We want a fully manual lens for APS-C mirrorless cameras with the X bayonet, for people who shoot streets and interiors and like to set everything by hand. No electronics. It should see 55 to 75 degrees corner to corner on a 28.4 mm image diagonal, and run from f/1.4 to f/16, settable by feel. Lights out of focus should still look round two stops down. It has to focus from infinity to 25 cm from the sensor or closer, in 100 to 150 degrees of turn, with a firm stop at each end, and stay where it's left. Filters are M43 x 0.75 and mustn't turn while you focus.

The sensor sits 17.7 mm behind the camera's mounting face and the throat is 44 mm. Our bayonet drawing shows a 40.6 mm boss with three lugs 43.4 mm across, 1.4 mm thick, starting 3.2 mm behind that face and spanning 49, 40 and 40 degrees. The lock pin is 24.8 mm from the axis. Nobody has checked that drawing on a camera yet. Keep the lens within 50 mm ahead of the mounting face at any focus, 70 mm across and 280 g without caps. Off the camera it must stand on a table with its back end protected. People lean on these things: allow for 100 N straight down on the front, 2 N·m on the focus control at its stops and 1 N·m on the aperture control at its stops. It's for dry weather, not rain.

We'll build 20,000 a year. We're a precision turning shop and assemble by hand at benches, so no shims or matched parts. We also can't take on moulds or dies for the main body parts.

The designer's answer:

**What the brief fixes**

A view of 55 to 75° on a 28.4 mm diagonal means a focal length of about 18.5 to 27 mm. I choose 22.7 mm: 2 × atan(14.2 / 22.7) = 64°. f/1.4 then needs a pupil of about 16 mm.

If the whole optic moves, the object lies f² / stroke ahead of the front focal point, and the sensor about 60 mm behind that point. Focusing at 25 cm takes 22.7² / 190 = 2.7 mm. I take 3.68 mm, which reaches 22.7² / 3.68 + 60 = 200 mm.

The filter may not turn, so the glass must slide, not screw, out of the body. With no shims allowed, infinity needs an adjustment.

**Main choices**

| Question | Option | At the brief's limits | Result |
|---|---|---|---|
| Focus drive | Sleeve between two threads of opposite hand | 10 + 0.5 = 10.5 mm a turn; 3.68 mm in 126° | Chosen |
| | Front screwed straight into the body | Filter turns 126° | Out |
| | One steep thread, sleeve held by a collar and ring | Same travel, but one more threaded ring and two thrust faces to hold the sleeve | Out: more pieces |
| Place of the sleeve | Round the rear glass | 44.4 mm at closest focus | Chosen |
| | In line with the glass | Adds its 11.1 mm: 55.5 mm | Over 50 mm |
| Iris | Ten curved blades | At f/2.8 the corners lie 2.5 % outside the inscribed circle | Chosen |
| | Six | 7 % | Visibly cornered |
| Mount | Aluminium | Lens weighs 250 g | Chosen |
| | Brass | 5.6 cm³ × 5.8 g/cm³ = 32 g more | Uses up the 280 g |

**Sliding the glass out by turning a ring**

The focus ring carries a brass sleeve, the helicoid. Outside, it runs in the barrel on a right-hand 48 × 0.5 mm thread, which is both its bearing and its axial hold. Inside, a left-hand thread of 10 mm lead drives the cell, the part that holds all glass and the iris. Two brass keys on the barrel reach into slots in the cell, with 0.12 mm play and 2.4 mm of straight overlap at closest focus. The cell therefore slides, and the leads add.

A push on the front can turn the sleeve back only if friction is below 10.5 / (π × (44.3 + 47.7)) = 0.036. Greased brass on aluminium should stay above that. A coil spring presses the cell forward with about 6 to 7 N, more than the 2.5 N that the whole lens weighs, so both threads stay on one flank.

Three cone-point screws hold the focus ring to the sleeve. Slackened, they let the ring turn on the sleeve to set infinity: 0.1 mm is 3.4°.

**Glass**

Eight elements in six groups, two pairs of them cemented, are bought to radii, thickness and glass type. Three stand before the iris and five behind. The last face is 17.4 mm ahead of the sensor at infinity focus. Each stack sits in its own holder, which a plain pilot with 0.04 mm play centres in the cell. Spacers set the air gaps within the stacks, and a threaded ring clamps each stack.

**An iris set by feel**

Each 0.05 mm blade pivots on a pin in the cell floor. A second pin runs in a spiral slot of the drive ring, so the ring moves the blade both ways without a spring. A 72° turn swings the blades 31° and closes the opening from 15.8 to about 1.35 mm.

The aperture ring turns the drive ring through a steel pin that passes through the cell wall. That slot is 2.8 mm high for a 2.3 mm pin, so the pin does not rub on roof or floor.

A sprung 1.5 mm ball drops into seven dimples: f/1.4, 2, 2.8, 4, 5.6, 8 and 16. f/11 has none. It would lie about 1.3 mm from f/16, and dimples 1.2 mm wide would leave hardly 0.1 mm between them.

**Where forced rings stop**

The focus stop is a screw in the focus ring itself, whose plain end meets the ends of a recess in the barrel. Forcing it does not load the three set screws or move infinity. The force is 2 / 0.0258 = 78 N. The aperture stops where the drive pin meets the ends of the cell's slot, so the blades carry none of the load.

**Pieces and how they are made**

At 20,000 a year, without dies for the body parts, the body is turned from tube.

| Pieces | Material | Process | What it asks of the shape |
|---|---|---|---|
| Barrel, mount, cell | 6061-T6 | Turned, milled, drilled, anodised | Reliefs behind threads, round inside corners |
| Focus, aperture and front rings | 6061-T6 | Turned, grips milled where needed, anodised | Grooves as wide as stock cutters |
| Holders, spacers, retaining rings, baffle | 6061-T6 | Turned, anodised black | Holder bores that step one way |
| Drive ring | 6061-T6 | Turned, slots milled, anodised black | 1.2 mm slots |
| Helicoid | C360 brass | Turned | Steep thread open at both ends |
| Blades | Spring steel | Stamped, blackened | One thickness, holes clear of edges |
| Keys | C260 brass | Stamped and bent | 1 mm inside bend |
| Blade pins | C260 brass | Cold headed, riveted | Plain steps |
| Stop screw | C10C steel | Cold headed, blackened | No undercuts |
| Drive pin | 23MnB4 steel | Cold headed, hardened and tempered to class 8.8, blackened | No undercuts |
| Springs; iris retaining wire | 304 stainless; spring steel | Coiled; bent | Free size larger than fitted |
| Rear cap | PP | Moulded | Draft, sloped lips |

Bought: glass, ball, 1 × 4 mm dowel, three M2 mount screws, four M1.6 key screws, three M2 set screws and the M1.6 screw that ends the bayonet twist.

**Order at the bench**

1. Screw the greased helicoid into the barrel; add focus ring, set screws and stop screw.
2. Rivet the pins to the blades. Lay the blades open in the cell, each over one neighbour and under the other. Add drive ring, retaining wire and drive pin.
3. Lay in the focus spring, screw in the cell, and fit the keys from behind.
4. Fit click spring, ball, aperture ring, dowel and front ring.
5. Screw in both glass stacks. The front holder's head clamps the front ring.
6. Fit mount, bayonet screw and baffle. Set infinity, lock the set screws, twist on the cap.

**Check against the brief**

| Target | Verdict |
|---|---|
| View 55 to 75° | Met: 64°, a little more with distortion |
| f/1.4 to f/16 | f/1.4 met by calculation: the front glass shows the 15.8 mm opening as 16.7 mm, and 22.7 / 16.7 = 1.36. f/16 isn't shown: 22.7 / 1.43 = 15.9, but pin play may shift f/16 by an estimated 0.4 stop; to be tested, with closer pin holes if that is too much |
| Set by feel | Seven clicks, none at f/11; feel to be tested |
| Round highlights two stops down | Met: 2.5 % |
| 25 cm or closer | Met: 20 cm |
| 100 to 150°, stop at each end | Met: 126° |
| Focus stays put | To be tested with the chosen grease |
| M43 × 0.75, filter does not turn | Met: 2.7 mm deep above the front holder |
| Bayonet, sensor at 17.7 mm | Made to the drawing; measure lugs, stop and lock on a camera before tooling. The rear holder reaches 6.8 mm behind the mounting face at infinity, so check that room too |
| 50 mm long, 70 mm across | Met: 44.4 mm at closest focus, 60 mm |
| 280 g | Met: 250 g |
| Stands, back protected | Met by the cap: its floor stays 5.4 mm clear of the rear holder at infinity |
| 100 N on the front | Met for strength: the 1.4 mm cell floor sees about 7 MPa when evenly loaded, and about four times that with the load on one edge of the rim; 6061-T6 yields at 276 MPa |
| 2 N·m on focus | To be tested. The stop screw sees 160 to 260 MPa, and its line contact may dent the barrel's aluminium; if the stop shifts, a thicker screw is needed, as hardly any thicker plain end passes an M2 thread. If the bayonet screw takes the twist alone, its core sees about 330 MPa. Stainless class 70 yields at 450 MPa but class 50 at 210, so the order, which names only 304, must ask for class 70 |
| 1 N·m on aperture | Met for the drive pin's strength. With the ring pushing at the outer end of its notch, the pin's M1.6 root sees 1000 × 19.56 × (1/24 − 1/26.2) = 68 N·mm, about 430 MPa. Cold-headed C10C yields at roughly 340 to 420 MPa and might bend, so the pin is hardened and tempered to class 8.8, which yields at 640 MPa; that adds a heat treatment. Still to be tested: the narrow aluminium edges that stop it may dent, and would then have to be cut wider |
| Dry weather | Met with overlapping rings and grease; no gaskets |
| 20,000 a year, no shims, no body dies | No shims or body dies: met, as the set screws set infinity and the body is turned. 20,000 a year isn't shown: work out machine and bench minutes per lens |

Weak spots still open: corners are soft and dark at f/1.4; the buyer has yet to say whether that will do. At infinity the focus spring is only about 0.8 mm from solid. A solid spring would block infinity, so its solid length must be worked out with tolerances before release, and its wire or coils changed if they use up that gap. A few click springs in a lot may press lightly: they are squeezed only 0.6 mm when fitted, so their free length needs a close tolerance.

design.py (build123d, millimetres) builds the pieces and their assembly, and ends with product, the parts list, where each made piece names the folder of its shop programs. Its other words: bodies: what moves as one, the first standing still; joins: how the copies of a body hold; joints: a tree, each at 0 in the pose drawn; holds_by: the pair that keeps a setting, or hand, or load; lifted: off the floor for this move; stops: copies that meet at the end of a range; couples: gears, screws, belts and cables; followers: pushed along until they touch; springs: their two ends; order: each copy with the way it comes from, and how far; show: about six seconds of the product at work; pushed: stays until it is moved on; yearly: how many are made in a year; spec: the ratings, loads, sizes and flows of such a product. Part 1 of 2:

FILE: design.py
"""Manual 23 mm f/1.4 lens for an X bayonet, standing on its rear cap."""
from math import acos, asin, atan, ceil, cos, degrees, radians, sin, sqrt, tan

from build123d import *


PLAY, FIT, EDGE, NIP = 0.08, 0.04, 0.3, 0.2  # running and centring play on a diameter, before anodising; large and small edge break
FINE, FINE_RELIEF = 0.5, 0.9  # pitch of the fine threads, and the relief behind them
OVERCUT, UNDERCUT = 0.2, 0.8  # a relief's diameter over an inside thread and under an outside one
FILTER_D, FILTER_PITCH, FILTER_RELIEF = 43, 0.75, 1.3  # standard filter thread M43 x 0.75
SMALL_CUTTER, LARGE_CUTTER = 1.191, 1.587  # 3/64 and 1/16 inch, for flutes and recesses
INDEX = -71  # direction of the index marks; it is each piece's own +x

# Mount: X bayonet, 44 throat, three lugs, sensor 17.7 behind the flange
BODY_D, FLANGE_T = 56.5, 2.8
BOSS_D, BOSS_L, BOSS_BORE, BAFFLE_THREAD, BAFFLE_THREAD_Z = 40.6, 4.6, 36.4, 34, 0.2
LUGS, LUG_D, LUG_GAP, LUG_ARC, LONG_LUG, LUG_ROOT = 3, 43.4, 3.2, 40, 9, 0.8  # one lug is longer, so that the lens enters one way only
LUG_T = BOSS_L - LUG_GAP
LEAD_IN_D, LEAD_IN_AT, LEAD_IN_Z = 6, 2, 0.1  # a 45 degree cone ahead of each lug eases it under the camera's spring
TURN_STOP_D, TURN_STOP_H, TURN_STOP_L, TURN_STOP_AT = 3, 1.1, 2, 24.5  # the screw above the long lug that ends the twist
LOCK_R, LOCK_W, LOCK_L, LOCK_DEPTH, LOCK_AT, MOUNT_DOT_R = 24.8, 2.1, 3.2, 1.3, 120, 26
SPIGOT_D, SPIGOT_H, SPIGOT_BORE, SCREW_ROOM = 43, 0.8, 40, 0.4
MOUNT_PCD, MOUNT_SCREW_L, MOUNT_HEAD_D, MOUNT_HOLE, MOUNT_SINK_D = 47, 6, 4.5, 2.2, 4.7
MOUNT_SCREWS = (66, 180, 300)  # uneven: the mount fits the barrel one way only
BAFFLE_D, BAFFLE_T, BAFFLE_TOP = 31, 0.9, 2.3

# Rear cap
CAP_D, CAP_FOOT_D, CAP_H, CAP_WALL, CAP_EDGE, CAP_FILLET = 54.8, 52.8, 13.8, 1.6, 1.2, 0.6
CAP_GROOVES, CAP_GROOVE_R, CAP_GROOVE_DEPTH, CAP_GROOVE_H = 132, 0.3, 0.24, 8.4
SOCKET_D, SOCKET_WALL, LIP_D, LIP_T, LIP_SLOPE, LIP_GRIP = 43.6, 1.2, 42.1, 1.8, 55, 0.08
CAP_STOP_W, CAP_TWIST = 1.6, 54
BUMP_R, BUMP_AT, BUMP_CATCH = 4, 23.5, 0.25  # detent behind each short lug

# Fixed barrel
BARREL_H, GRIP_AT, GRIP_FLUTES, GRIP_STEP, GRIP_DEPTH = 6.2, 90, 25, 1.6, 0.12
TICKS, TICK_Z, TICK_L, TICK_ROOT, TICK_DEPTH = (5.6, 11.3, 19, 26.5), 4.4, 1.1, 0.06, 0.35
ARROW_Z, ARROW_W, ARROW_H = 2.8, 0.9, 1.1
NECK_D, NECK_TOP, BARREL_THREAD, BARREL_RELIEF_D, KEY_SEAT, BARREL_FLOOR = 52.2, 9.8, 48, 49.2, 2.3, 4.7
STOP_TRACK_D, STOP_TRACK_Z, PRELOAD_SEAT = 49.5, 7.6, 4.2

# Guide keys of half-hard strip
KEY_AT, KEY_R, KEY_T, KEY_W, KEY_L, KEY_BEND, KEY_CORNER = 90, 19.4, 1.21, 8, 9.6, 1, 0.6
FOOT_R, FOOT_W, FOOT_L, KEY_SCREW_Y, KEY_HOLE, KEY_SCREW_L = 16.2, 16.6, 4, 6.3, 1.8, 3
KEYWAY_W, KEYWAY_R, KEYWAY_L, KEYWAY_CORNER, WINDOW_W, WINDOW_L = KEY_W + 0.12, 18.1, 7.2, 1.25, KEY_W + 0.6, 3.4

# Helicoid: left hand, five starts, 30 degree thread
HELIX_D, HELIX_DEPTH, HELIX_ROOT, HELIX_ANGLE, HELIX_PLAY, LEAD, STARTS = 45, 0.7, 0.82, 30, 0.1, 10, 5
SLEEVE_D, SLEEVE_L, COLLAR_D, COLLAR_Z, BITE_W, BITE_DEPTH = 47.2, 11.1, 52.5, (4.9, 8.1), 1.3, 0.4
FOCUS_RANGE = (-110, 16)  # infinity to 0.2 m: 126 degrees at 10.5 a turn, a stroke of 3.7
PRELOAD_D, PRELOAD_WIRE, PRELOAD_FREE = 33.6, 1.2, 34  # presses the cell forward with 6 to 7 N: no end float in either thread

# Focus ring: band and skirt are one piece
FOCUS_D, FOCUS_H, FOCUS_TOP_D, FOCUS_BEVEL, SKIRT_D, SKIRT_H = 60, 17.9, 56.6, 0.8, (57.6, 59.3), 9.3
GROOVES, GROOVE_DEPTH, GROOVE_AT = 40, 0.3, 2.7
SET_SCREWS, SET_SCREW_AT, SET_SCREW_Z, SET_SCREW_L = 3, -3.4, 4.9, 3
FOCUS_BORE, FOCUS_LIP_D, FOCUS_LIP_T = 55.4, 50, 1
STOP_AT, STOP_Z, STOP_HEAD_R, STOP_TIP_R = 180, 2.3, 28.85, 25.1
STOP_HEAD_D, STOP_THREAD_L, STOP_D, STOP_SLOT = 3.2, 2.4, 1.5, (0.5, 0.5)  # countersunk M2 with a plain dog

# Aperture ring
APERTURE_D, APERTURE_H, RIM_D, RIM_H, SCALLOPS, SCALLOP_DEPTH = 55, 11.7, 57.2, 2.2, 160, 0.25
CLICKS = (0, 24, 39.5, 51.5, 59, 65, 72)  # degrees from f/1.4 to f/2, 2.8, 4, 5.6, 8 and 16
SET_AT, THROW = CLICKS[2], CLICKS[-1]
APERTURE_BORE, APERTURE_LIP, NOTCH_R, NOTCH_W, NOTCH_L = 45.6, 2, 26.8, 2.35, 4.8
BALL_D, BALL_R, CLICK_D, SPRING_HOLE = 1.5, 23.8, 1.2, 1.6
SPRING_D, SPRING_WIRE, SPRING_L, SPRING_FREE = 1.5, 0.3, 4.5, 5.1  # 2.4 N; free, it ends below the mouth of its hole

# Front ring
FRONT_D, FRONT_H, FRONT_BAND, FRONT_NECK_D, FRONT_COLLAR_D, FRONT_COLLAR_H = 46, 6.5, 3.8, 45.4, 48, 1.3
DOT_D, DOT_Z, DOT_DEPTH = 2, 4.4, 0.05
FRONT_FLANGE = 2  # clamped between the cell and the front holder's head
DOWEL_D, DOWEL_L, DOWEL_R, DOWEL_HOLE, DOWEL_DEPTH, DOWEL_SOCKET = 1, 4, 21.35, 1.05, 3, 1.15  # keeps the dot in line with the click ball

# Cell, with heights from the iris floor
CELL_REAR, HELIX_END, HEAD_Z, SHOULDER_Z, NOSE_Z = -13.4, -5.4, 1.1, 10.65, 12.8
HEAD_D, NOSE_D, CELL_BORE, PRELOAD_TOP, FLOOR_T, HUB_D, HUB_T = 51, 45.2, 34.5, -7.6, 2.2, 24, 0.9
FRONT_PILOT, FRONT_THREAD, FRONT_MOUTH, FRONT_FLOOR = 40.2, 40, 11, 7.4  # each holder is centred by a plain pilot bore
REAR_PILOT, REAR_THREAD, REAR_SEAT = 30.2, 28, -6.1
RUNOUT_D, RUNOUT_END, CELL_NECK_D = 33, -1.4, 43
CHAMBER_D, CHAMBER_H, RING_D, RING_H, RING_BORE, RING_RECESS, RING_PLATE = 38.2, 0.8, 39.2, 5.1, 16.8, 33, 1.2
WIRE_D, WIRE_GROOVE_D, WIRE_GROOVE_W, WIRE_ARC = 0.8, 40.1, 0.9, 330
DRIVE_AT, DRIVE_Z, DRIVE_SLOT, DRIVE_SINK_D, DRIVE_SINK_L = 180, 4, 2.8, 1.65, 0.5  # the pin runs clear of the slot's roof and floor
DISC_D, DISC_PATHS, DRIVE_STOP_R = 20, (28.4, 15), 24  # the drive slot is cut from outside and inside; where the cuts meet, they stop the pin
DRIVE_PIN_D, DRIVE_PIN_L, DRIVE_THREAD_L, DRIVE_PIN_SLOT = 2.3, 7, 3, (0.4, 0.7)

# Iris: opens from 1.35 to 15.8, which is f/16 to f/1.4
BLADES, BLADE_T, BLADE_GAP, OPEN_R, SHUT_R, PIVOT_R = 10, 0.05, 0.15, 7.9, 0.68, 13.5
BLADE_R, BLADE_ROOT, BLADE_TIP, TAIL_L, TAIL_AT, EAR_R = 12.4, -8, -116, 7.5, 95, 0.85
LEAN, LEAN_AT = 1.6, 114  # woven: each blade rises over one neighbour and dips under the other
PIN_D, PIN_L, PIN_HOLE, PIN_DEPTH, TENON_D, RIVET_H = 1.16, 1.4, 1.2, 1.4, 0.8, 0.06
CAM_ENDS, CAM_MIDDLE = (-0.02, 1.02), SET_AT / THROW  # the cam slots run a little past open (0) and shut (1)
SWING = 2 * degrees(asin((OPEN_R - SHUT_R) / 2 / PIVOT_R))

# Glass, front to rear: focal length 22.7, a flat image 28.4 across, 39.1 behind the iris floor
# diameter, front and rear radius (0: flat), thickness, air behind it, diameter of a hollow face, index, Abbe number, grams
GLASS = [(24, 60, 14.7, 1.1, 2.8, 18.2, 1.6968, 55.5, 4.5),
         (20.5, 19, -24.5, 6.2, 0, None, 1.9037, 31.3, 5.4),
         (20.5, -24.5, 135, 1.1, 9, 17.4, 1.7552, 27.5, 2.5),
         (20, -15.1, 29, 1.1, 0, 15.4, 1.9229, 20.9, 4.2),
         (20, 29, -16.5, 6.1, 0.2, None, 1.6968, 55.5, 4.2),
         (23, 0, -38.5, 2.7, 0.2, None, 1.9108, 35.3, 3.7),
         (26, 38.5, 0, 3.2, 0.2, None, 1.8467, 23.8, 3.9),
         (26, 22.7, 16.4, 3.8, 17.4, 21.4, 1.8503, 32.3, 10.2)]
FIRST_VERTEX, GLASS_BEVEL = 16, 0.2
SPACER_BORE = {0: (18.6, 18.6), 4: (18.2, 20.6), 5: (21, 23.6), 6: (23.8, 23.8)}  # front and rear, by the glass in front of the spacer

# Holders and their rings, with heights from the iris floor
NAME_D, NAME_BORE, NAME_CONE_D, NAME_RECESS, NAME_SEAT, NAME_TOP = 32, 20.6, 27, 24.4, 13.2, 16.6
FRONT_HEAD_D, FRONT_NOSE_D, FRONT_END, FRONT_THREAD_Z = 42, 23.4, 3.6, (7.7, 10.5)
REAR_NOSE_D, REAR_TOP, REAR_THREAD_TOP, REAR_END, RETAINER_BORE = 23.4, -1.2, -2.5, -28.2, 23.4
REAR_WAIST_D, REAR_WAIST_Z = 26, (-11.4, -7.9)
SPANNER_D, SPANNER_DEPTH, SPANNER_R, SPANNER_SLOT = 1.6, 1.5, 18.2, (1.2, 0.8)

# Heights of the pieces' origins
BARREL_Z, HELICOID_Z, FOCUS_Z, CELL_Z = CAP_H + FLANGE_T, 21.9, 23.3, 38.4
FOCUS_LIP_Z = HELICOID_Z + COLLAR_Z[1] - FOCUS_Z
APERTURE_Z = CELL_Z + NOSE_Z - APERTURE_H  # the click spring holds the ring up against the front ring
POINT = tan(radians(31))  # depth over radius of a 118 degree drill point
BALL_Z = NOSE_Z - APERTURE_LIP + CLICK_D / 2 * POINT - BALL_D / 2 / cos(atan(POINT))
SPRING_Z = BALL_Z - BALL_D / 2 - SPRING_L
WIRE_Z = CHAMBER_H + RING_H + WIRE_GROOVE_W / 2
PRELOAD_L = CELL_Z + PRELOAD_TOP - BARREL_Z - PRELOAD_SEAT

ON_BASE, HANGING = (Align.CENTER, Align.CENTER, Align.MIN), (Align.CENTER, Align.CENTER, Align.MAX)
OVER = Rot(180, 0, 0)


def polar(r, angle):
    return r * cos(radians(angle)), r * sin(radians(angle))


def radial(angle, r, z):
    """A plane at radius r and height z that faces away from the axis; its y points up."""
    return Plane((*polar(r, angle), z), x_dir=(*polar(1, angle + 90), 0), z_dir=(*polar(1, angle), 0))


def section(*corners):
    """A half section to revolve, from corners (diameter, z) or (diameter, z, chamfer)."""
    points = [Vector(d / 2, 0, z) for d, z, *_ in corners]
    outline = []
    for i, (point, corner) in enumerate(zip(points, corners)):
        sides = points[i - 1], points[(i + 1) % len(points)]
        outline += [point + (side - point).normalized() * corner[2] for side in sides] if corner[2:] else [point]
    return Face(Wire.make_polygon(outline))


def sector(inner_d, outer_d, z0, z1, start, arc):
    ring = section((inner_d, z0), (outer_d, z0), (outer_d, z1), (inner_d, z1))
    return Solid.revolve(ring, arc, Axis.Z).rotate(Axis.Z, start)


def drilled(d, depth):
    """A blind hole below z = 0, with the drill's point."""
    return Solid.revolve(section((0, 0), (d, 0), (d, -depth), (0, -depth - d / 2 * POINT)), 360, Axis.Z)


def coil(d, wire, length):
    with BuildPart() as spring:
        Cylinder(d / 2, length, align=ON_BASE)
        Hole(d / 2 - wire)
    return spring.part


def helix_grooves(mouth_d, root_d, z0, z1):
    """The helicoid's grooves from z0 to z1; the first one crosses +x at z = 0."""
    over_d = mouth_d + (mouth_d - root_d) / 7
    half = HELIX_ROOT / 2 + abs(over_d - root_d) / 2 * tan(radians(HELIX_ANGLE / 2))
    profile = section((root_d, -HELIX_ROOT / 2), (over_d, -half), (over_d, half), (root_d, HELIX_ROOT / 2))
    turn = Solid.sweep(profile, Wire([Edge.make_helix(LEAD, LEAD, root_d / 2, lefthand=True)]), is_frenet=True)
    heights = [z0 - 1 + n * LEAD for n in range(ceil((z1 - z0 + 2) / LEAD))]
    return [Pos(0, 0, z) * Rot(0, 0, 360 * (k / STARTS - z / LEAD)) * turn for z in heights for k in range(STARTS)]


def curved_d(n, side):
    """How wide the front (side 0) or rear (side 1) face of glass n is curved: a hollow face in air ends in a flat land."""
    d, front, rear, _, air, hollow_d, *_ = GLASS[n]
    return hollow_d if (rear > 0 and air if side else front < 0 and GLASS[n - 1][4]) else d - FIT - 2 * GLASS_BEVEL


def face_z(n, side, d=0):
    """Height of that face at diameter d."""
    vertex = FIRST_VERTEX - sum(g[3] + g[4] for g in GLASS[:n]) - side * GLASS[n][3]
    radius, d = GLASS[n][1 + side], min(d, curved_d(n, side))
    return vertex - radius * (1 - sqrt(1 - (d / 2 / radius) ** 2)) if radius else vertex


def cam_point(closed):
    """Where a blade's tail pin lies on the drive ring, from open (0) to shut (1)."""
    tail = Vector(PIVOT_R, 0) + Vector(polar(TAIL_L, TAIL_AT - closed * SWING))
    return tail.rotate(Axis.Z, closed * THROW)


def disc_path(r):
    """First and last angle of the disc cutter's centre, on a circle of radius r."""
    inset = degrees(acos((DRIVE_STOP_R ** 2 + r ** 2 - (DISC_D / 2) ** 2) / (2 * DRIVE_STOP_R * r)) - asin(DRIVE_PIN_D / 2 / DRIVE_STOP_R))
    return DRIVE_AT - THROW + inset, DRIVE_AT - inset


LUG_ENDS = [(360 * k / LUGS - LUG_ARC / 2, 360 * k / LUGS + LUG_ARC / 2 + LONG_LUG * (k == 0)) for k in range(LUGS)]  # leading, trailing
LUG_GAPS = [(LUG_ENDS[k][1], LUG_ENDS[k][0] + 360 / LUGS) for k in range(LUGS)]
LEAD_IN_R = (BOSS_D + LEAD_IN_D + PLAY) / 2
STOP_ANGLES = [SET_SCREW_AT + STOP_AT + end for end in FOCUS_RANGE]
GRIP_ANGLES = [GRIP_AT + GRIP_STEP * (k - (GRIP_FLUTES - 1) / 2) for k in range(GRIP_FLUTES)]
TICK_ANGLES = sorted([0, *TICKS, *(-a for a in TICKS)])
CAM_SLOT = [cam_point(closed) for closed in (CAM_ENDS[0], CAM_MIDDLE, CAM_ENDS[1])]
NAME_Z, RETAINER_TOP = NAME_SEAT + FINE_RELIEF, face_z(7, 1, GLASS[7][0])


def make_rear_cap():
    taper = (CAP_D - CAP_FOOT_D) / CAP_H
    draft = 2 * tan(radians(1)) * (CAP_H - CAP_WALL)
    socket_od, lip_z = SOCKET_D + 2 * SOCKET_WALL, CAP_H - LUG_GAP - LIP_GRIP
    with BuildPart(mode=Mode.PRIVATE) as lip:  # 35 degrees to the draw underneath, so that it strips off the core
        under = [(d, lip_z + (LUG_D - d) / 2 * tan(radians(LIP_SLOPE))) for d in (LIP_D, SOCKET_D + 1)]
        revolve(section(*under, (SOCKET_D + 1, lip_z + LIP_T), (LIP_D, lip_z + LIP_T)).rotate(Axis.Z, -LUG_ARC / 2), Axis.Z, LUG_ARC)
        with BuildSketch(Plane.XY.offset(lip_z + LIP_T)):  # stop for the lug: a rib down to the floor, with no undercut
            with Locations(Rot(0, 0, -LUG_ARC / 2)):
                Polygon((LIP_D / 2, 0), (LIP_D / 2, -CAP_STOP_W), (SOCKET_D / 2 + 0.5, -CAP_STOP_W), (SOCKET_D / 2 + 0.5, 0), align=None)
        extrude(amount=lip_z + LIP_T - CAP_WALL / 2, dir=(0, 0, -1))
    with BuildPart(mode=Mode.PRIVATE) as detent:
        with Locations((*polar(LUG_D / 2 - BUMP_CATCH + BUMP_R, BUMP_AT), lip_z - LUG_T / 2)):
            Sphere(BUMP_R)
        Cylinder(socket_od / 2 - 0.4, CAP_H, align=ON_BASE, mode=Mode.INTERSECT)
    with BuildPart() as cap:
        revolve(section((0, 0), (CAP_FOOT_D, 0, CAP_EDGE), (CAP_D, CAP_H, NIP), (CAP_D - 2 * CAP_WALL, CAP_H),
                        (CAP_FOOT_D + (taper - 2) * CAP_WALL, CAP_WALL), (socket_od + draft, CAP_WALL), (socket_od, CAP_H),
                        (SOCKET_D + draft, CAP_H), (SOCKET_D, CAP_WALL), (0, CAP_WALL)), Axis.Z)
        fillet([e for e in cap.edges().filter_by(GeomType.CIRCLE) if abs(e.arc_center.Z - CAP_WALL) < 0.01], CAP_FILLET)
        with PolarLocations(0, LUGS):
            add(lip.part)
        with Locations([Rot(0, 0, 360 * k / LUGS) for k in range(1, LUGS)]):
            add(detent.part)
        with PolarLocations((CAP_FOOT_D + taper * CAP_GROOVE_H) / 2 + CAP_GROOVE_R - CAP_GROOVE_DEPTH, CAP_GROOVES):
            with Locations(Pos(0, 0, CAP_GROOVE_H) * Rot(0, degrees(atan(taper / 2)), 0)):
                Cylinder(CAP_GROOVE_R, CAP_GROOVE_H + 1, align=HANGING, mode=Mode.SUBTRACT)
    return cap.part


def make_mount():
    spigot_d, top, step = SPIGOT_D - PLAY, FLANGE_T + SPIGOT_H, FLANGE_T - SCREW_ROOM
    with BuildPart() as mount:
        revolve(section((BOSS_BORE, -BOSS_L, NIP), (BOSS_D, -BOSS_L), (BOSS_D, 0), (BODY_D, 0, NIP), (BODY_D, FLANGE_T, NIP),
                        (spigot_d, FLANGE_T), (spigot_d, top, NIP), (SPIGOT_BORE, top), (SPIGOT_BORE, step), (BAFFLE_THREAD, step),
                        (BAFFLE_THREAD, BAFFLE_THREAD_Z), (BOSS_BORE, BAFFLE_THREAD_Z)), Axis.Z)
        with BuildSketch(Plane.XY.offset(-LUG_GAP)) as lugs:
            Circle(LUG_D / 2)
            for start, end in LUG_GAPS:
                Polygon((0, 0), polar(LUG_D, start), polar(LUG_D, end), align=None, mode=Mode.SUBTRACT)
            Circle(BOSS_D / 2)
            fillet([v for v in lugs.vertices() if abs(Vector(v).length - BOSS_D / 2) < 0.01], LUG_ROOT)
            Circle(BOSS_BORE / 2 + 1, mode=Mode.SUBTRACT)
        extrude(amount=-LUG_T)
        with Locations((0, 0, LEAD_IN_Z - LUG_GAP)), PolarLocations(LEAD_IN_R, LUGS, -LUG_ARC / 2 - LEAD_IN_AT):
            Cone(LEAD_IN_D / 2 - LUG_T, LEAD_IN_D / 2, LUG_T, align=HANGING, mode=Mode.SUBTRACT)
        with Locations(radial(TURN_STOP_AT, BOSS_D / 2, -LUG_GAP / 2)):  # M1.6
            Hole(0.8, 3)
        with BuildSketch():  # recess for the camera's lock pin
            with PolarLocations(LOCK_R, 1, LOCK_AT):
                SlotOverall(LOCK_L, LOCK_W)
        extrude(amount=LOCK_DEPTH, mode=Mode.SUBTRACT)
        with Locations(Pos(MOUNT_DOT_R, 0) * OVER):  # mounting dot
            add(drilled(DOT_D, DOT_DEPTH), mode=Mode.SUBTRACT)
        with Locations([polar(MOUNT_PCD / 2, a) for a in MOUNT_SCREWS]), Locations(OVER):
            CounterSinkHole(MOUNT_HOLE / 2, MOUNT_SINK_D / 2, FLANGE_T + SPIGOT_H, 90)
    return mount.part


def make_rear_baffle():
    """A black sleeve that covers the mount's bright end and bore, and shrouds the rear holder over its whole stroke."""
    waist_d, end, thread_z = BAFFLE_THREAD - UNDERCUT, -BOSS_L - BAFFLE_T, BAFFLE_THREAD_Z - EDGE
    with BuildPart() as baffle:
        revolve(section((BAFFLE_D, end, NIP), (BOSS_D - NIP, end, EDGE), (BOSS_D - NIP, -BOSS_L), (waist_d, -BOSS_L), (waist_d, thread_z),
                        (BAFFLE_THREAD, thread_z), (BAFFLE_THREAD, BAFFLE_TOP, EDGE), (BAFFLE_D, BAFFLE_TOP)), Axis.Z)
    return baffle.part

def make_barrel():
    relief_d, relief_z = BARREL_RELIEF_D, BARREL_FLOOR + FINE_RELIEF
    start, end = STOP_ANGLES
    with BuildPart() as barrel:
        revolve(section((SPIGOT_D, 0, NIP), (BODY_D, 0, NIP), (BODY_D, BARREL_H, 0.4), (NECK_D, BARREL_H), (NECK_D, NECK_TOP, NIP),
                        (BARREL_THREAD, NECK_TOP), (BARREL_THREAD, relief_z), (relief_d, relief_z), (relief_d, BARREL_FLOOR),
                        (CELL_BORE, BARREL_FLOOR), (CELL_BORE, PRELOAD_SEAT), (BAFFLE_D, PRELOAD_SEAT), (BAFFLE_D, KEY_SEAT), (SPIGOT_D, KEY_SEAT)), Axis.Z)
        add(sector(STOP_TRACK_D, BODY_D, STOP_TRACK_Z, NECK_TOP, start, end - start), mode=Mode.SUBTRACT)
        with BuildSketch(Plane.XY.offset(STOP_TRACK_Z)):  # the track's flat ends meet the stop screw
            with Locations([Rot(0, 0, a) * Pos(STOP_TRACK_D / 2, 0) for a in STOP_ANGLES]):
                RectangleRounded(NECK_D - STOP_TRACK_D, STOP_D, SMALL_CUTTER / 2, align=(Align.MIN, Align.CENTER))
        extrude(amount=NECK_TOP, mode=Mode.SUBTRACT)
        with BuildSketch(Plane.XY.offset(KEY_SEAT)):  # windows and M1.6 holes for the keys
            with PolarLocations(KEY_R, 2, KEY_AT):
                RectangleRounded(WINDOW_L, WINDOW_W, KEY_CORNER)
            with PolarLocations(FOOT_R, 2, KEY_AT), GridLocations(0, 2 * KEY_SCREW_Y, 1, 2):
                Circle(0.8)
        extrude(amount=BARREL_FLOOR - KEY_SEAT, mode=Mode.SUBTRACT)
        with Locations([polar(MOUNT_PCD / 2, a) for a in MOUNT_SCREWS]):  # M2
            Cylinder(1, BARREL_FLOOR, align=ON_BASE, mode=Mode.SUBTRACT)
        flute_r = (BODY_D + SMALL_CUTTER) / 2 - GRIP_DEPTH
        with Locations([Rot(0, 0, side + a) * Pos(flute_r, 0) for side in (0, 180) for a in GRIP_ANGLES]):
            Cylinder(SMALL_CUTTER / 2, BARREL_H, align=ON_BASE, mode=Mode.SUBTRACT)
        for a in TICK_ANGLES:  # depth-of-field scale and index, engraved at 60 degrees
            x, y = polar(BODY_D / 2 - TICK_DEPTH, a)
            with BuildSketch(Plane.YZ.offset(x)), Locations((y, TICK_Z)):
                Rectangle(TICK_ROOT, TICK_L)
            extrude(amount=1, taper=-30, mode=Mode.SUBTRACT)
        with BuildSketch(radial(0, BODY_D / 2 - TICK_DEPTH, ARROW_Z)):
            Polygon((-ARROW_W / 2, 0), (ARROW_W / 2, 0), (TICK_ROOT, ARROW_H), (-TICK_ROOT, ARROW_H), align=None)
        extrude(amount=1, taper=-30, mode=Mode.SUBTRACT)
    return barrel.part


def make_guide_key():
    """Origin on the foot's upper face, between its holes."""
    reach = KEY_R - FOOT_R
    with BuildPart() as key:
        with BuildSketch(Plane.XZ) as side:
            Polygon((0, -KEY_T), (reach + KEY_T, -KEY_T), (reach + KEY_T, KEY_L), (reach, KEY_L), (reach, 0), (0, 0), align=None)
            fillet(side.vertices().sort_by_distance((reach, 0))[0], KEY_BEND)
            fillet(side.vertices().sort_by_distance((reach + KEY_T, -KEY_T))[0], KEY_BEND + KEY_T)
        extrude(amount=KEY_W / 2, both=True)
        fillet(key.edges().filter_by(Axis.X).group_by(Axis.Z)[-1], KEY_CORNER)
        with BuildSketch():
            RectangleRounded(FOOT_L, FOOT_W, KEY_CORNER)
            with GridLocations(0, 2 * KEY_SCREW_Y, 1, 2):
                Circle(KEY_HOLE / 2, mode=Mode.SUBTRACT)
            with Locations((-FOOT_R, 0)):  # clears the rear holder
                Circle(BAFFLE_D / 2, mode=Mode.SUBTRACT)
        extrude(amount=-KEY_T)
    return key.part


def helicoid_blank():
    bore, collar_d, (low, high) = HELIX_D - 2 * HELIX_DEPTH, COLLAR_D - PLAY, COLLAR_Z
    relief_d, bite_d, bite_z = BARREL_THREAD - UNDERCUT, COLLAR_D - 2 * BITE_DEPTH, FOCUS_Z + SET_SCREW_Z - HELICOID_Z
    with BuildPart() as blank:
        revolve(section((bore, 0, EDGE), (BARREL_THREAD, 0, EDGE), (BARREL_THREAD, low - FINE_RELIEF), (relief_d, low - FINE_RELIEF),
                        (relief_d, low), (collar_d, low), (collar_d, bite_z - BITE_W / 2), (bite_d, bite_z - BITE_W / 2),
                        (bite_d, bite_z + BITE_W / 2), (collar_d, bite_z + BITE_W / 2), (collar_d, high, EDGE), (SLEEVE_D, high),
                        (SLEEVE_D, SLEEVE_L, EDGE), (bore, SLEEVE_L, EDGE)), Axis.Z)
    return blank.part


def make_helicoid():
    with BuildPart() as helicoid:
        add(helicoid_blank())
        for groove in helix_grooves(HELIX_D - 2 * HELIX_DEPTH, HELIX_D, 0, SLEEVE_L):
            add(groove, mode=Mode.SUBTRACT)
    return helicoid.part


def make_focus_ring():
    lip_z, band_z = FOCUS_LIP_Z, SKIRT_H + 0.2
    with BuildPart() as ring:
        revolve(section((COLLAR_D, 0, NIP), (SKIRT_D[0], 0, EDGE), (SKIRT_D[1], SKIRT_H), (FOCUS_D, band_z), (FOCUS_D, FOCUS_H - FOCUS_BEVEL),
                        (FOCUS_TOP_D, FOCUS_H), (FOCUS_BORE, FOCUS_H), (FOCUS_BORE, lip_z + FOCUS_LIP_T), (FOCUS_LIP_D, lip_z + FOCUS_LIP_T),
                        (FOCUS_LIP_D, lip_z), (COLLAR_D, lip_z)), Axis.Z)
        with BuildSketch(Plane.XY.offset(SKIRT_H)):
            with PolarLocations((FOCUS_D + LARGE_CUTTER) / 2 - GROOVE_DEPTH, GROOVES, GROOVE_AT):
                Circle(LARGE_CUTTER / 2)
        extrude(amount=FOCUS_H, mode=Mode.SUBTRACT)
        with Locations([radial(360 * k / SET_SCREWS, FOCUS_D / 2, SET_SCREW_Z) for k in range(SET_SCREWS)]):  # M2
            Hole(1, 5)
        with Locations(radial(STOP_AT, FOCUS_D / 2, STOP_Z)):  # M2
            CounterSinkHole(1, STOP_HEAD_D / 2 + FOCUS_D / 2 - STOP_HEAD_R, 5, 90)
    return ring.part


def make_stop_screw():
    """Tightened on its head; only the plain dog reaches into the barrel's track."""
    length = STOP_HEAD_R - STOP_TIP_R
    with BuildPart() as screw:
        revolve(section((0, 0), (STOP_HEAD_D, 0, 0.15), (2, 1 - STOP_HEAD_D / 2), (2, -STOP_THREAD_L), (STOP_D, -STOP_THREAD_L - NIP),
                        (STOP_D, -length, NIP), (0, -length)), Axis.Z)
        Box(STOP_HEAD_D + 1, *STOP_SLOT, align=HANGING, mode=Mode.SUBTRACT)
    return screw.part


def make_focus_spring():
    return coil(PRELOAD_D, PRELOAD_WIRE, PRELOAD_L)


def cell_blank():
    crest = HELIX_D - HELIX_PLAY
    with BuildPart() as blank:
        revolve(section((CELL_BORE, CELL_REAR, EDGE), (crest, CELL_REAR, EDGE), (crest, HELIX_END), (RUNOUT_D, HELIX_END),
                        (RUNOUT_D, RUNOUT_END), (CELL_NECK_D, RUNOUT_END), (CELL_NECK_D, HEAD_Z),
                        (HEAD_D - PLAY, HEAD_Z, EDGE), (HEAD_D - PLAY, SHOULDER_Z, EDGE), (NOSE_D, SHOULDER_Z), (NOSE_D, NOSE_Z),
                        (FRONT_PILOT, NOSE_Z, NIP), (FRONT_PILOT, FRONT_MOUTH + 0.1), (FRONT_THREAD, FRONT_MOUTH), (FRONT_THREAD, FRONT_FLOOR + FINE_RELIEF),
                        (FRONT_THREAD + OVERCUT, FRONT_FLOOR + FINE_RELIEF), (FRONT_THREAD + OVERCUT, FRONT_FLOOR), (RING_D, FRONT_FLOOR, NIP),
                        (RING_D, WIRE_Z + WIRE_GROOVE_W / 2), (WIRE_GROOVE_D, WIRE_Z + WIRE_GROOVE_W / 2),
                        (WIRE_GROOVE_D, WIRE_Z - WIRE_GROOVE_W / 2), (RING_D, WIRE_Z - WIRE_GROOVE_W / 2),
                        (RING_D, CHAMBER_H), (CHAMBER_D, CHAMBER_H), (CHAMBER_D, 0), (2 * OPEN_R, 0), (2 * OPEN_R, -HUB_T, 0.5),
                        (HUB_D, -HUB_T), (HUB_D, -FLOOR_T), (REAR_THREAD + OVERCUT, -FLOOR_T), (REAR_THREAD + OVERCUT, -FLOOR_T - FINE_RELIEF),
                        (REAR_THREAD, -FLOOR_T - FINE_RELIEF), (REAR_THREAD, REAR_SEAT), (REAR_PILOT, REAR_SEAT), (REAR_PILOT, PRELOAD_TOP, NIP),
                        (CELL_BORE, PRELOAD_TOP)), Axis.Z)
    return blank.part


def make_cell():
    crest = HELIX_D - HELIX_PLAY
    with BuildPart() as cell:
        add(cell_blank())
        for groove in helix_grooves(crest, crest - 2 * HELIX_DEPTH, CELL_REAR, HELIX_END):
            add(groove, mode=Mode.SUBTRACT)
        with BuildSketch(Plane.XY.offset(CELL_REAR)):
            with PolarLocations(KEYWAY_R + 4, 2, KEY_AT):
                RectangleRounded(8, KEYWAY_W, KEYWAY_CORNER)
        extrude(amount=KEYWAY_L, mode=Mode.SUBTRACT)
        with PolarLocations(PIVOT_R, BLADES):
            add(drilled(PIN_HOLE, PIN_DEPTH), mode=Mode.SUBTRACT)
        with Locations((BALL_R, 0, SHOULDER_Z)):
            Hole(SPRING_HOLE / 2, SHOULDER_Z - SPRING_Z)
        with Locations((DOWEL_R, 0, NOSE_Z)):
            add(drilled(DOWEL_HOLE, DOWEL_DEPTH), mode=Mode.SUBTRACT)
        with BuildSketch(Plane.XY.offset(DRIVE_Z)):  # slot for the drive pin
            for r in DISC_PATHS:
                start, end = disc_path(r)
                with BuildLine(mode=Mode.PRIVATE) as path:
                    CenterArc((0, 0), r, start, end - start)
                SlotArc(path.edge(), DISC_D)
        extrude(amount=DRIVE_SLOT / 2, both=True, mode=Mode.SUBTRACT)
    return cell.part


def blade_outline():
    """Drawn open, about the lens axis."""
    pivot = Vector(PIVOT_R, 0)
    with BuildSketch() as outline:
        with BuildLine():
            edge = CenterArc((0, 0), OPEN_R, BLADE_ROOT, BLADE_TIP - BLADE_ROOT)
            back = CenterArc((0, 0), BLADE_R, -20, BLADE_TIP + 45)
            Polyline(edge @ 1, polar(OPEN_R + 1.2, BLADE_TIP), back @ 1)
            Polyline(back @ 0, pivot + (EAR_R / 2, 0), pivot - (EAR_R, 0), edge @ 0)
        make_face()
        with Locations(pivot + Vector(polar(TAIL_L / 2, TAIL_AT))):
            SlotCenterToCenter(TAIL_L, 2 * EAR_R, rotation=TAIL_AT)
        fillet(outline.vertices().sort_by(Axis.X)[:3], 0.5)
        fillet([outline.vertices().sort_by_distance(corner)[0] for corner in (edge @ 0, pivot - (0, EAR_R))], 1)
    return outline.face().translate(-pivot)


def make_blade():
    with BuildPart() as blade:
        extrude(blade_outline(), BLADE_T, dir=(0, 0, 1))
        with Locations((0, 0), polar(TAIL_L, TAIL_AT)):
            Hole(TENON_D / 2)
    return blade.part


def make_blade_pin():
    """As riveted; its shoulder bears on the blade at z = 0."""
    with BuildPart() as pin:
        revolve(section((0, -PIN_L), (PIN_D, -PIN_L, 0.1), (PIN_D, 0), (TENON_D, 0), (TENON_D, BLADE_T), (PIN_D, BLADE_T),
                        (PIN_D, BLADE_T + RIVET_H), (0, BLADE_T + RIVET_H)), Axis.Z)
    return pin.part


def drive_ring_blank():
    """Its plate covers the blades up to the full opening."""
    with BuildPart() as blank:
        revolve(section((RING_BORE, 0, EDGE), (RING_D - PLAY, 0, 0.1), (RING_D - PLAY, RING_H), (RING_RECESS, RING_H, EDGE),
                        (RING_RECESS, RING_PLATE), (RING_BORE, RING_PLATE)), Axis.Z)
    return blank.part


def make_drive_ring():
    """Inside the rim the cam slots go right through: there the pins of the open blades are seen and nudged in."""
    with BuildPart() as ring:
        add(drive_ring_blank())
        with BuildSketch():
            with BuildLine(mode=Mode.PRIVATE) as cam:
                ThreePointArc(*CAM_SLOT)
            with PolarLocations(0, BLADES):
                SlotArc(cam.edge(), PIN_HOLE)
        extrude(amount=PIN_DEPTH, mode=Mode.SUBTRACT)
        with Locations(radial(DRIVE_AT, RING_D / 2, DRIVE_Z - CHAMBER_H)):  # M1.6, with room for the pin's plain neck
            CounterBoreHole(0.8, DRIVE_SINK_D / 2, DRIVE_SINK_L, (RING_D - RING_RECESS) / 2 + 0.5)
    return ring.part


def make_iris_retainer():
    with BuildPart() as wire:
        with BuildSketch(Plane.XZ), Locations(((WIRE_GROOVE_D - WIRE_D) / 2, 0)):
            Circle(WIRE_D / 2)
        revolve(axis=Axis.Z, revolution_arc=WIRE_ARC)
    return wire.part


def make_drive_pin():
    with BuildPart() as pin:
        revolve(section((0, -DRIVE_THREAD_L), (1.6, -DRIVE_THREAD_L, NIP), (1.6, 0), (DRIVE_PIN_D, 0), (DRIVE_PIN_D, DRIVE_PIN_L, EDGE),
                        (0, DRIVE_PIN_L)), Axis.Z)
        with Locations((0, 0, DRIVE_PIN_L)):
            Box(DRIVE_PIN_D + 1, *DRIVE_PIN_SLOT, align=HANGING, mode=Mode.SUBTRACT)
    return pin.part


def make_click_spring():
    return coil(SPRING_D, SPRING_WIRE, SPRING_L)


def make_aperture_ring():
    rim_z, lip_z = APERTURE_H - RIM_H, APERTURE_H - APERTURE_LIP
    with BuildPart() as ring:
        revolve(section((HEAD_D, 0, NIP), (APERTURE_D, 0, EDGE), (APERTURE_D, rim_z - 0.2), (RIM_D - 1, rim_z), (RIM_D, rim_z + 0.5),
                        (RIM_D, APERTURE_H, 0.5), (APERTURE_BORE, APERTURE_H), (APERTURE_BORE, lip_z, EDGE), (HEAD_D, lip_z)), Axis.Z)
        with BuildSketch(Plane.XY.offset(rim_z)):
            with PolarLocations((RIM_D + SMALL_CUTTER) / 2 - SCALLOP_DEPTH, SCALLOPS, 180 / SCALLOPS):
                Circle(SMALL_CUTTER / 2)
        extrude(amount=RIM_H, mode=Mode.SUBTRACT)
        with BuildSketch():  # notch for the drive pin
            with PolarLocations(NOTCH_R - 2, 1, DRIVE_AT):
                RectangleRounded(4, NOTCH_W, 0.6)
        extrude(amount=NOTCH_L, mode=Mode.SUBTRACT)
        with Locations([(*polar(BALL_R, a), lip_z) for a in CLICKS]):
            Cone(CLICK_D / 2, 0, CLICK_D / 2 * POINT, align=ON_BASE, mode=Mode.SUBTRACT)
    return ring.part


def make_front_ring():
    band_z, relief_d, relief_z = FRONT_H - FRONT_BAND, FILTER_D + OVERCUT, FRONT_FLANGE + FILTER_RELIEF
    with BuildPart() as ring:
        revolve(section((FRONT_PILOT, 0), (FRONT_COLLAR_D, 0, NIP), (FRONT_COLLAR_D, FRONT_COLLAR_H, EDGE), (FRONT_NECK_D, FRONT_COLLAR_H),
                        (FRONT_NECK_D, band_z), (FRONT_D, band_z), (FRONT_D, FRONT_H, EDGE), (FILTER_D, FRONT_H), (FILTER_D, relief_z),
                        (relief_d, relief_z), (relief_d, FRONT_FLANGE), (FRONT_PILOT, FRONT_FLANGE, NIP)), Axis.Z)
        with Locations(radial(0, FRONT_D / 2 + 1, DOT_Z)):  # aperture index
            add(drilled(DOT_D, 1 + DOT_DEPTH), mode=Mode.SUBTRACT)
        with Locations(Pos(DOWEL_R, 0) * OVER):
            add(drilled(DOWEL_HOLE, DOWEL_SOCKET), mode=Mode.SUBTRACT)
    return ring.part


def spacer_z(n):
    """Heights of the front and rear face of the spacer behind glass n."""
    return face_z(n, 1, SPACER_BORE[n][0]), face_z(n + 1, 0, SPACER_BORE[n][1])


def bore_step(n, wider):
    """The step in a holder from the seat of glass n to that of a wider one: chamfered, and set back from the spacer between them."""
    z = spacer_z(n)[0] + NIP if wider > n else spacer_z(wider)[1] - NIP
    return (GLASS[n][0], z, NIP), (GLASS[wider][0], z)


def make_front_holder():
    lip_d, lip_z, relief_z = curved_d(2, 1), face_z(2, 1, GLASS[2][0]), NAME_SEAT + FINE_RELIEF
    head_z, pilot_d, neck_d, (low, high) = NOSE_Z + FRONT_FLANGE, FRONT_PILOT - FIT, FRONT_THREAD - UNDERCUT, FRONT_THREAD_Z
    with BuildPart() as holder:
        revolve(section((lip_d, FRONT_END), (lip_d, lip_z), (GLASS[2][0], lip_z), *bore_step(1, 0), (GLASS[0][0], NAME_SEAT, NIP),
                        (NAME_D + OVERCUT, NAME_SEAT), (NAME_D + OVERCUT, relief_z), (NAME_D, relief_z), (NAME_D, NAME_TOP),
                        (FRONT_HEAD_D, NAME_TOP, NIP), (FRONT_HEAD_D, head_z), (pilot_d, head_z), (pilot_d, high + FINE_RELIEF, 0.08),
                        (neck_d, high + FINE_RELIEF), (neck_d, high), (FRONT_THREAD, high), (FRONT_THREAD, low, EDGE),
                        (FRONT_NOSE_D, low), (FRONT_NOSE_D, FRONT_END, NIP)), Axis.Z)
        with Locations((0, 0, NAME_TOP)), PolarLocations(SPANNER_R, 2, 90):
            add(drilled(SPANNER_D, SPANNER_DEPTH), mode=Mode.SUBTRACT)
    return holder.part


def make_name_ring():
    seat, height = face_z(0, 0, NAME_BORE) - NAME_Z, NAME_TOP - NAME_Z
    with BuildPart() as ring:
        revolve(section((NAME_BORE, seat), (NAME_RECESS, seat), (NAME_RECESS, 0), (NAME_D, 0, EDGE), (NAME_D, height, EDGE),
                        (NAME_CONE_D, height), (NAME_BORE, seat + 0.4)), Axis.Z)
    return ring.part

def make_rear_holder():
    lip_d, lip_z, floor_z = curved_d(3, 0), face_z(3, 0, GLASS[3][0]), RETAINER_TOP + FINE_RELIEF
    pilot_d, neck_d, relief_d, (low, high) = REAR_PILOT - FIT, REAR_THREAD - UNDERCUT, REAR_THREAD + OVERCUT, REAR_WAIST_Z
    with BuildPart() as holder:
        revolve(section((lip_d, REAR_TOP), (lip_d, lip_z), (GLASS[3][0], lip_z), *bore_step(4, 5), *bore_step(5, 6), (GLASS[7][0], floor_z, NIP),
                        (relief_d, floor_z), (relief_d, RETAINER_TOP), (REAR_THREAD, RETAINER_TOP), (REAR_THREAD, REAR_END), (pilot_d, REAR_END, EDGE),
                        (pilot_d, low), (REAR_WAIST_D, low), (REAR_WAIST_D, high), (pilot_d, high),
                        (pilot_d, REAR_SEAT, NIP), (neck_d, REAR_SEAT), (neck_d, REAR_SEAT + FINE_RELIEF), (REAR_THREAD, REAR_SEAT + FINE_RELIEF),
                        (REAR_THREAD, REAR_THREAD_TOP, EDGE), (REAR_NOSE_D, REAR_THREAD_TOP), (REAR_NOSE_D, REAR_TOP, NIP)), Axis.Z)
    return holder.part


def make_rear_retainer():
    height = RETAINER_TOP - REAR_END
    with BuildPart() as ring:
        revolve(section((RETAINER_BORE, 0, EDGE), (REAR_THREAD, 0, EDGE), (REAR_THREAD, height, EDGE), (RETAINER_BORE, height)), Axis.Z)
        Box(SPANNER_SLOT[0], REAR_THREAD + 1, SPANNER_SLOT[1], align=ON_BASE, mode=Mode.SUBTRACT)
    return ring.part


def make_spacer(n):
    """The ring behind glass n."""
    (front, rear), outside, (top, bottom) = SPACER_BORE[n], max(GLASS[n][0], GLASS[n + 1][0]) - PLAY, spacer_z(n)
    height = top - bottom
    with BuildPart() as spacer:
        revolve(section((rear, 0), (outside, 0, NIP), (outside, height, NIP), (front, height), (front, height - EDGE), (rear, EDGE)), Axis.Z)
    return spacer.part


def make_glass(n):
    """Origin at the front vertex."""
    d = GLASS[n][0] - FIT
    with BuildPart() as glass:
        with BuildSketch(Plane.XZ):
            with BuildLine():
                ends = []
                for side, bevel in ((0, -GLASS_BEVEL), (1, GLASS_BEVEL)):
                    radius, land = GLASS[n][1 + side], d - 2 * GLASS_BEVEL
                    curved = curved_d(n, side)
                    apex, middle, rim, edge = [Vector(x / 2, face_z(n, side, x) - face_z(n, 0)) for x in (0, curved / 2, curved, land)]
                    ThreePointArc(apex, middle, rim) if radius else Line(apex, rim)
                    ends += [(apex, Vector(d / 2, face_z(n, side, d) - face_z(n, 0) + bevel))]
                    Polyline(*([rim] if curved < land else []), edge, ends[-1][1])
                for front, rear in zip(*ends):
                    Line(front, rear)
            make_face()
        revolve(axis=Axis.Z)
    return glass.part


def make_screw(d, length, tip, head, drive, depth):
    """A bought screw, from its tip's chamfer, its head's corners and the outline of its drive."""
    with BuildPart() as screw:
        revolve(section(*head, (d, -length, tip), (0, -length)), Axis.Z)
        with BuildSketch(Plane.XY.offset(head[0][1])):
            add(drive)
        extrude(amount=-depth, mode=Mode.SUBTRACT)
    return screw.part


def on_axis(z, angle=0):
    return Pos(0, 0, z) * Rot(0, 0, INDEX + angle)


def blade_place(k):
    return on_axis(CELL_Z + BLADE_GAP, 360 * k / BLADES) * Pos(PIVOT_R, 0) * Rot(0, 0, -SWING * SET_AT / THROW)


WEAVE = Location((0, 0, 0), (*polar(1, LEAN_AT), 0), LEAN)
TAIL = Pos((WEAVE * Pos(*polar(TAIL_L, TAIL_AT), BLADE_T)).position)


if __name__ == "__main__":
    key, blade, blade_pin = make_guide_key(), make_blade(), make_blade_pin()
    mount_screw = make_screw(2, MOUNT_SCREW_L, NIP, [(0, 0), (MOUNT_HEAD_D, 0), (2, 1 - MOUNT_HEAD_D / 2)], RegularPolygon(0.75, 6), 0.8)
    key_screw = make_screw(1.6, KEY_SCREW_L, NIP, [(0, 1.3), (2, 1.3), (3.2, 0.55), (3.2, 0), (1.6, 0)], Rectangle(1.7, 0.4) + Rectangle(0.4, 1.7), 0.8)
    set_screw = make_screw(2, SET_SCREW_L, 0.9, [(0, 0), (2, 0, NIP)], Rectangle(0.3, 3), 0.7)
    turn_stop = make_screw(1.6, TURN_STOP_L, NIP, [(0, TURN_STOP_H), (TURN_STOP_D, TURN_STOP_H, NIP), (TURN_STOP_D, 0), (1.6, 0)], Rectangle(0.4, 4), 0.45)
    dowel = revolve(section((0, 0), (DOWEL_D, 0, 0.1), (DOWEL_D, DOWEL_L, 0.1), (0, DOWEL_L)), Axis.Z)
    mount_holes = [Pos(*polar(MOUNT_PCD / 2, a)) for a in MOUNT_SCREWS]
    keys = [on_axis(BARREL_Z + KEY_SEAT, KEY_AT + side) * Pos(FOOT_R, 0) for side in (0, 180)]
    focus, iris = on_axis(FOCUS_Z, SET_SCREW_AT), on_axis(CELL_Z, -SET_AT)
    thread_phase = 360 * (CELL_Z + LEAD / STARTS / 2 - HELICOID_Z) / LEAD
    assembly = Compound(children=[
        on_axis(BARREL_Z) * make_barrel(),  # Barrel-1
        on_axis(CAP_H) * make_mount(),  # Mount-1
        on_axis(CAP_H) * radial(TURN_STOP_AT, BOSS_D / 2, -LUG_GAP / 2).location * turn_stop,  # Bayonet screw-1
        on_axis(CAP_H) * make_rear_baffle(),  # Rear baffle-1
        on_axis(0) * make_rear_cap(),  # Rear cap-1
        *[on_axis(CAP_H + (MOUNT_SINK_D - MOUNT_HEAD_D) / 2) * place * OVER * mount_screw for place in mount_holes],  # Mount screw
        *[place * key for place in keys],  # Guide key
        *[place * Pos(0, y, -KEY_T) * OVER * key_screw for place in keys for y in (-KEY_SCREW_Y, KEY_SCREW_Y)],  # Key screw
        on_axis(HELICOID_Z, thread_phase) * make_helicoid(),  # Helicoid-1
        focus * make_focus_ring(),  # Focus ring-1
        *[focus * radial(360 * k / SET_SCREWS, COLLAR_D / 2 - BITE_DEPTH + SET_SCREW_L, SET_SCREW_Z).location * set_screw for k in range(SET_SCREWS)],  # Set screw
        focus * radial(STOP_AT, STOP_HEAD_R, STOP_Z).location * make_stop_screw(),  # Stop screw-1
        on_axis(BARREL_Z + PRELOAD_SEAT) * make_focus_spring(),  # Focus spring-1
        on_axis(CELL_Z) * make_cell(),  # Cell-1
        *[blade_place(k) * WEAVE * blade for k in range(BLADES)],  # Blade
        *[blade_place(k) * blade_pin for k in range(BLADES)],  # Blade pin
        *[blade_place(k) * TAIL * OVER * blade_pin for k in range(BLADES)],  # Blade pin
        iris * Pos(0, 0, CHAMBER_H) * make_drive_ring(),  # Drive ring-1
        iris * radial(DRIVE_AT, (RING_D - PLAY) / 2, DRIVE_Z).location * make_drive_pin(),  # Drive pin-1
        on_axis(CELL_Z + WIRE_Z) * make_iris_retainer(),  # Iris retainer-1
        on_axis(CELL_Z + SPRING_Z) * Pos(BALL_R, 0) * make_click_spring(),  # Click spring-1
        on_axis(CELL_Z + BALL_Z) * Pos(BALL_R, 0) * Sphere(BALL_D / 2),  # Click ball-1
        on_axis(APERTURE_Z, -SET_AT) * make_aperture_ring(),  # Aperture ring-1
        on_axis(CELL_Z + NOSE_Z - DOWEL_DEPTH) * Pos(DOWEL_R, 0) * dowel,  # Dowel-1
        on_axis(CELL_Z + NOSE_Z) * make_front_ring(),  # Front ring-1
        on_axis(CELL_Z) * make_front_holder(),  # Front holder-1
        on_axis(CELL_Z + NAME_Z) * make_name_ring(),  # Name ring-1
        on_axis(CELL_Z) * make_rear_holder(),  # Rear holder-1
        on_axis(CELL_Z + REAR_END) * make_rear_retainer(),  # Rear retainer-1
        on_axis(CELL_Z + spacer_z(0)[1]) * make_spacer(0),  # Spacer A-1
        on_axis(CELL_Z + spacer_z(4)[1]) * make_spacer(4),  # Spacer B-1
        on_axis(CELL_Z + spacer_z(5)[1]) * make_spacer(5),  # Spacer C-1
        on_axis(CELL_Z + spacer_z(6)[1]) * make_spacer(6),  # Spacer D-1
        on_axis(CELL_Z + face_z(0, 0)) * make_glass(0),  # Glass A-1
        on_axis(CELL_Z + face_z(1, 0)) * make_glass(1),  # Glass B-1
        on_axis(CELL_Z + face_z(2, 0)) * make_glass(2),  # Glass C-1
        on_axis(CELL_Z + face_z(3, 0)) * make_glass(3),  # Glass D-1
        on_axis(CELL_Z + face_z(4, 0)) * make_glass(4),  # Glass E-1
        on_axis(CELL_Z + face_z(5, 0)) * make_glass(5),  # Glass F-1
        on_axis(CELL_Z + face_z(6, 0)) * make_glass(6),  # Glass G-1
        on_axis(CELL_Z + face_z(7, 0)) * make_glass(7),  # Glass H-1
    ])


def thread(male, d, pitch, z0, z1):
    return {"male": male, "d": d, "pitch": pitch, "from": [0, 0, z0], "to": [0, 0, z1]}


def made(folder, material, finish, *threads, **more):
    return {"folder": folder, "material": material, "finish": finish, **({"threads": list(threads)} if threads else {}), **more}


def point(place):
    return list(place.position)


def copies(name, count):
    return [f"{name}-{k + 1}" for k in range(count)]


def put(names, way=1, travel=40, **more):
    """A step of assembly from the front (1), from the rear (-1) or along a vector."""
    return {"put": [names] if isinstance(names, str) else names, "from": [0, 0, way] if way in (1, -1) else way, "travel": travel, **more}


def outward(angle):
    return [*polar(1, INDEX + angle), 0]


ALUMINIUM, BLACK = "aluminium 6061-T6", "black anodised"
UP, CENTRE = [0, 0, 1], [0, 0, CELL_Z]
LETTERS = "ABCDEFGH"
DOUBLETS = {"front doublet": ("Glass B-1", "Glass C-1"), "rear doublet": ("Glass D-1", "Glass E-1")}
FRONT_STACK = ["Front holder-1", "@front doublet", "Spacer A-1", "Glass A-1", "Name ring-1"]
REAR_STACK = ["Rear holder-1", "@rear doublet", "Spacer B-1", "Glass F-1", "Spacer C-1", "Glass G-1", "Spacer D-1", "Glass H-1", "Rear retainer-1"]
STACKED = [name for entry in FRONT_STACK + REAR_STACK for name in DOUBLETS.get(entry[1:], [entry])]
THREADLOCKED = [("Front holder-1", "Cell-1"), ("Name ring-1", "Front holder-1"), ("Rear holder-1", "Cell-1"), ("Rear retainer-1", "Rear holder-1"),
                ("Drive pin-1", "Drive ring-1"), ("Stop screw-1", "Focus ring-1"), ("Rear baffle-1", "Mount-1"), ("Bayonet screw-1", "Mount-1"),
                *[(screw, "Focus ring-1") for screw in copies("Set screw", SET_SCREWS)],
                *[(screw, "Barrel-1") for screw in copies("Key screw", 4) + copies("Mount screw", LUGS)]]
BLADE_SETS = [(f"Blade-{k}", f"Blade pin-{k}", f"Blade pin-{k + BLADES}") for k in range(1, BLADES + 1)]
BALL_PLACE = on_axis(CELL_Z) * Pos(BALL_R, 0)
CAP_RANGE = (LUG_ARC + LONG_LUG - 360 / LUGS + degrees(2 * CAP_STOP_W / LIP_D), 0)
STROKE = (LEAD + FINE) / 360  # mm for each degree of the focus ring

product = {
    "name": "Manual prime lens 23 mm f/1.4",
    "yearly": 20000,
    "pieces": {
        "Rear cap": made("rear_cap", "PP", "black plastic"),
        "Mount": made("mount", ALUMINIUM, "aluminium", thread(False, BAFFLE_THREAD, FINE, BAFFLE_THREAD_Z, FLANGE_T - SCREW_ROOM)),
        "Rear baffle": made("rear_baffle", ALUMINIUM, BLACK, thread(True, BAFFLE_THREAD, FINE, BAFFLE_THREAD_Z - EDGE, BAFFLE_TOP)),
        "Barrel": made("barrel", ALUMINIUM, BLACK, thread(False, BARREL_THREAD, FINE, BARREL_FLOOR + FINE_RELIEF, NECK_TOP)),
        "Guide key": made("guide_key", "brass C260", "brass"),
        "Helicoid": made("helicoid", "brass C360", "brass", thread(True, BARREL_THREAD, FINE, 0, COLLAR_Z[0] - FINE_RELIEF)),
        "Focus ring": made("focus_ring", ALUMINIUM, "aluminium", inside=BLACK),
        "Stop screw": made("stop_screw", "cold-heading steel C10C", "blackened steel", thread(True, 2, 0.4, -STOP_THREAD_L, 1 - STOP_HEAD_D / 2)),
        "Focus spring": made("focus_spring", "stainless steel 304", "stainless steel"),
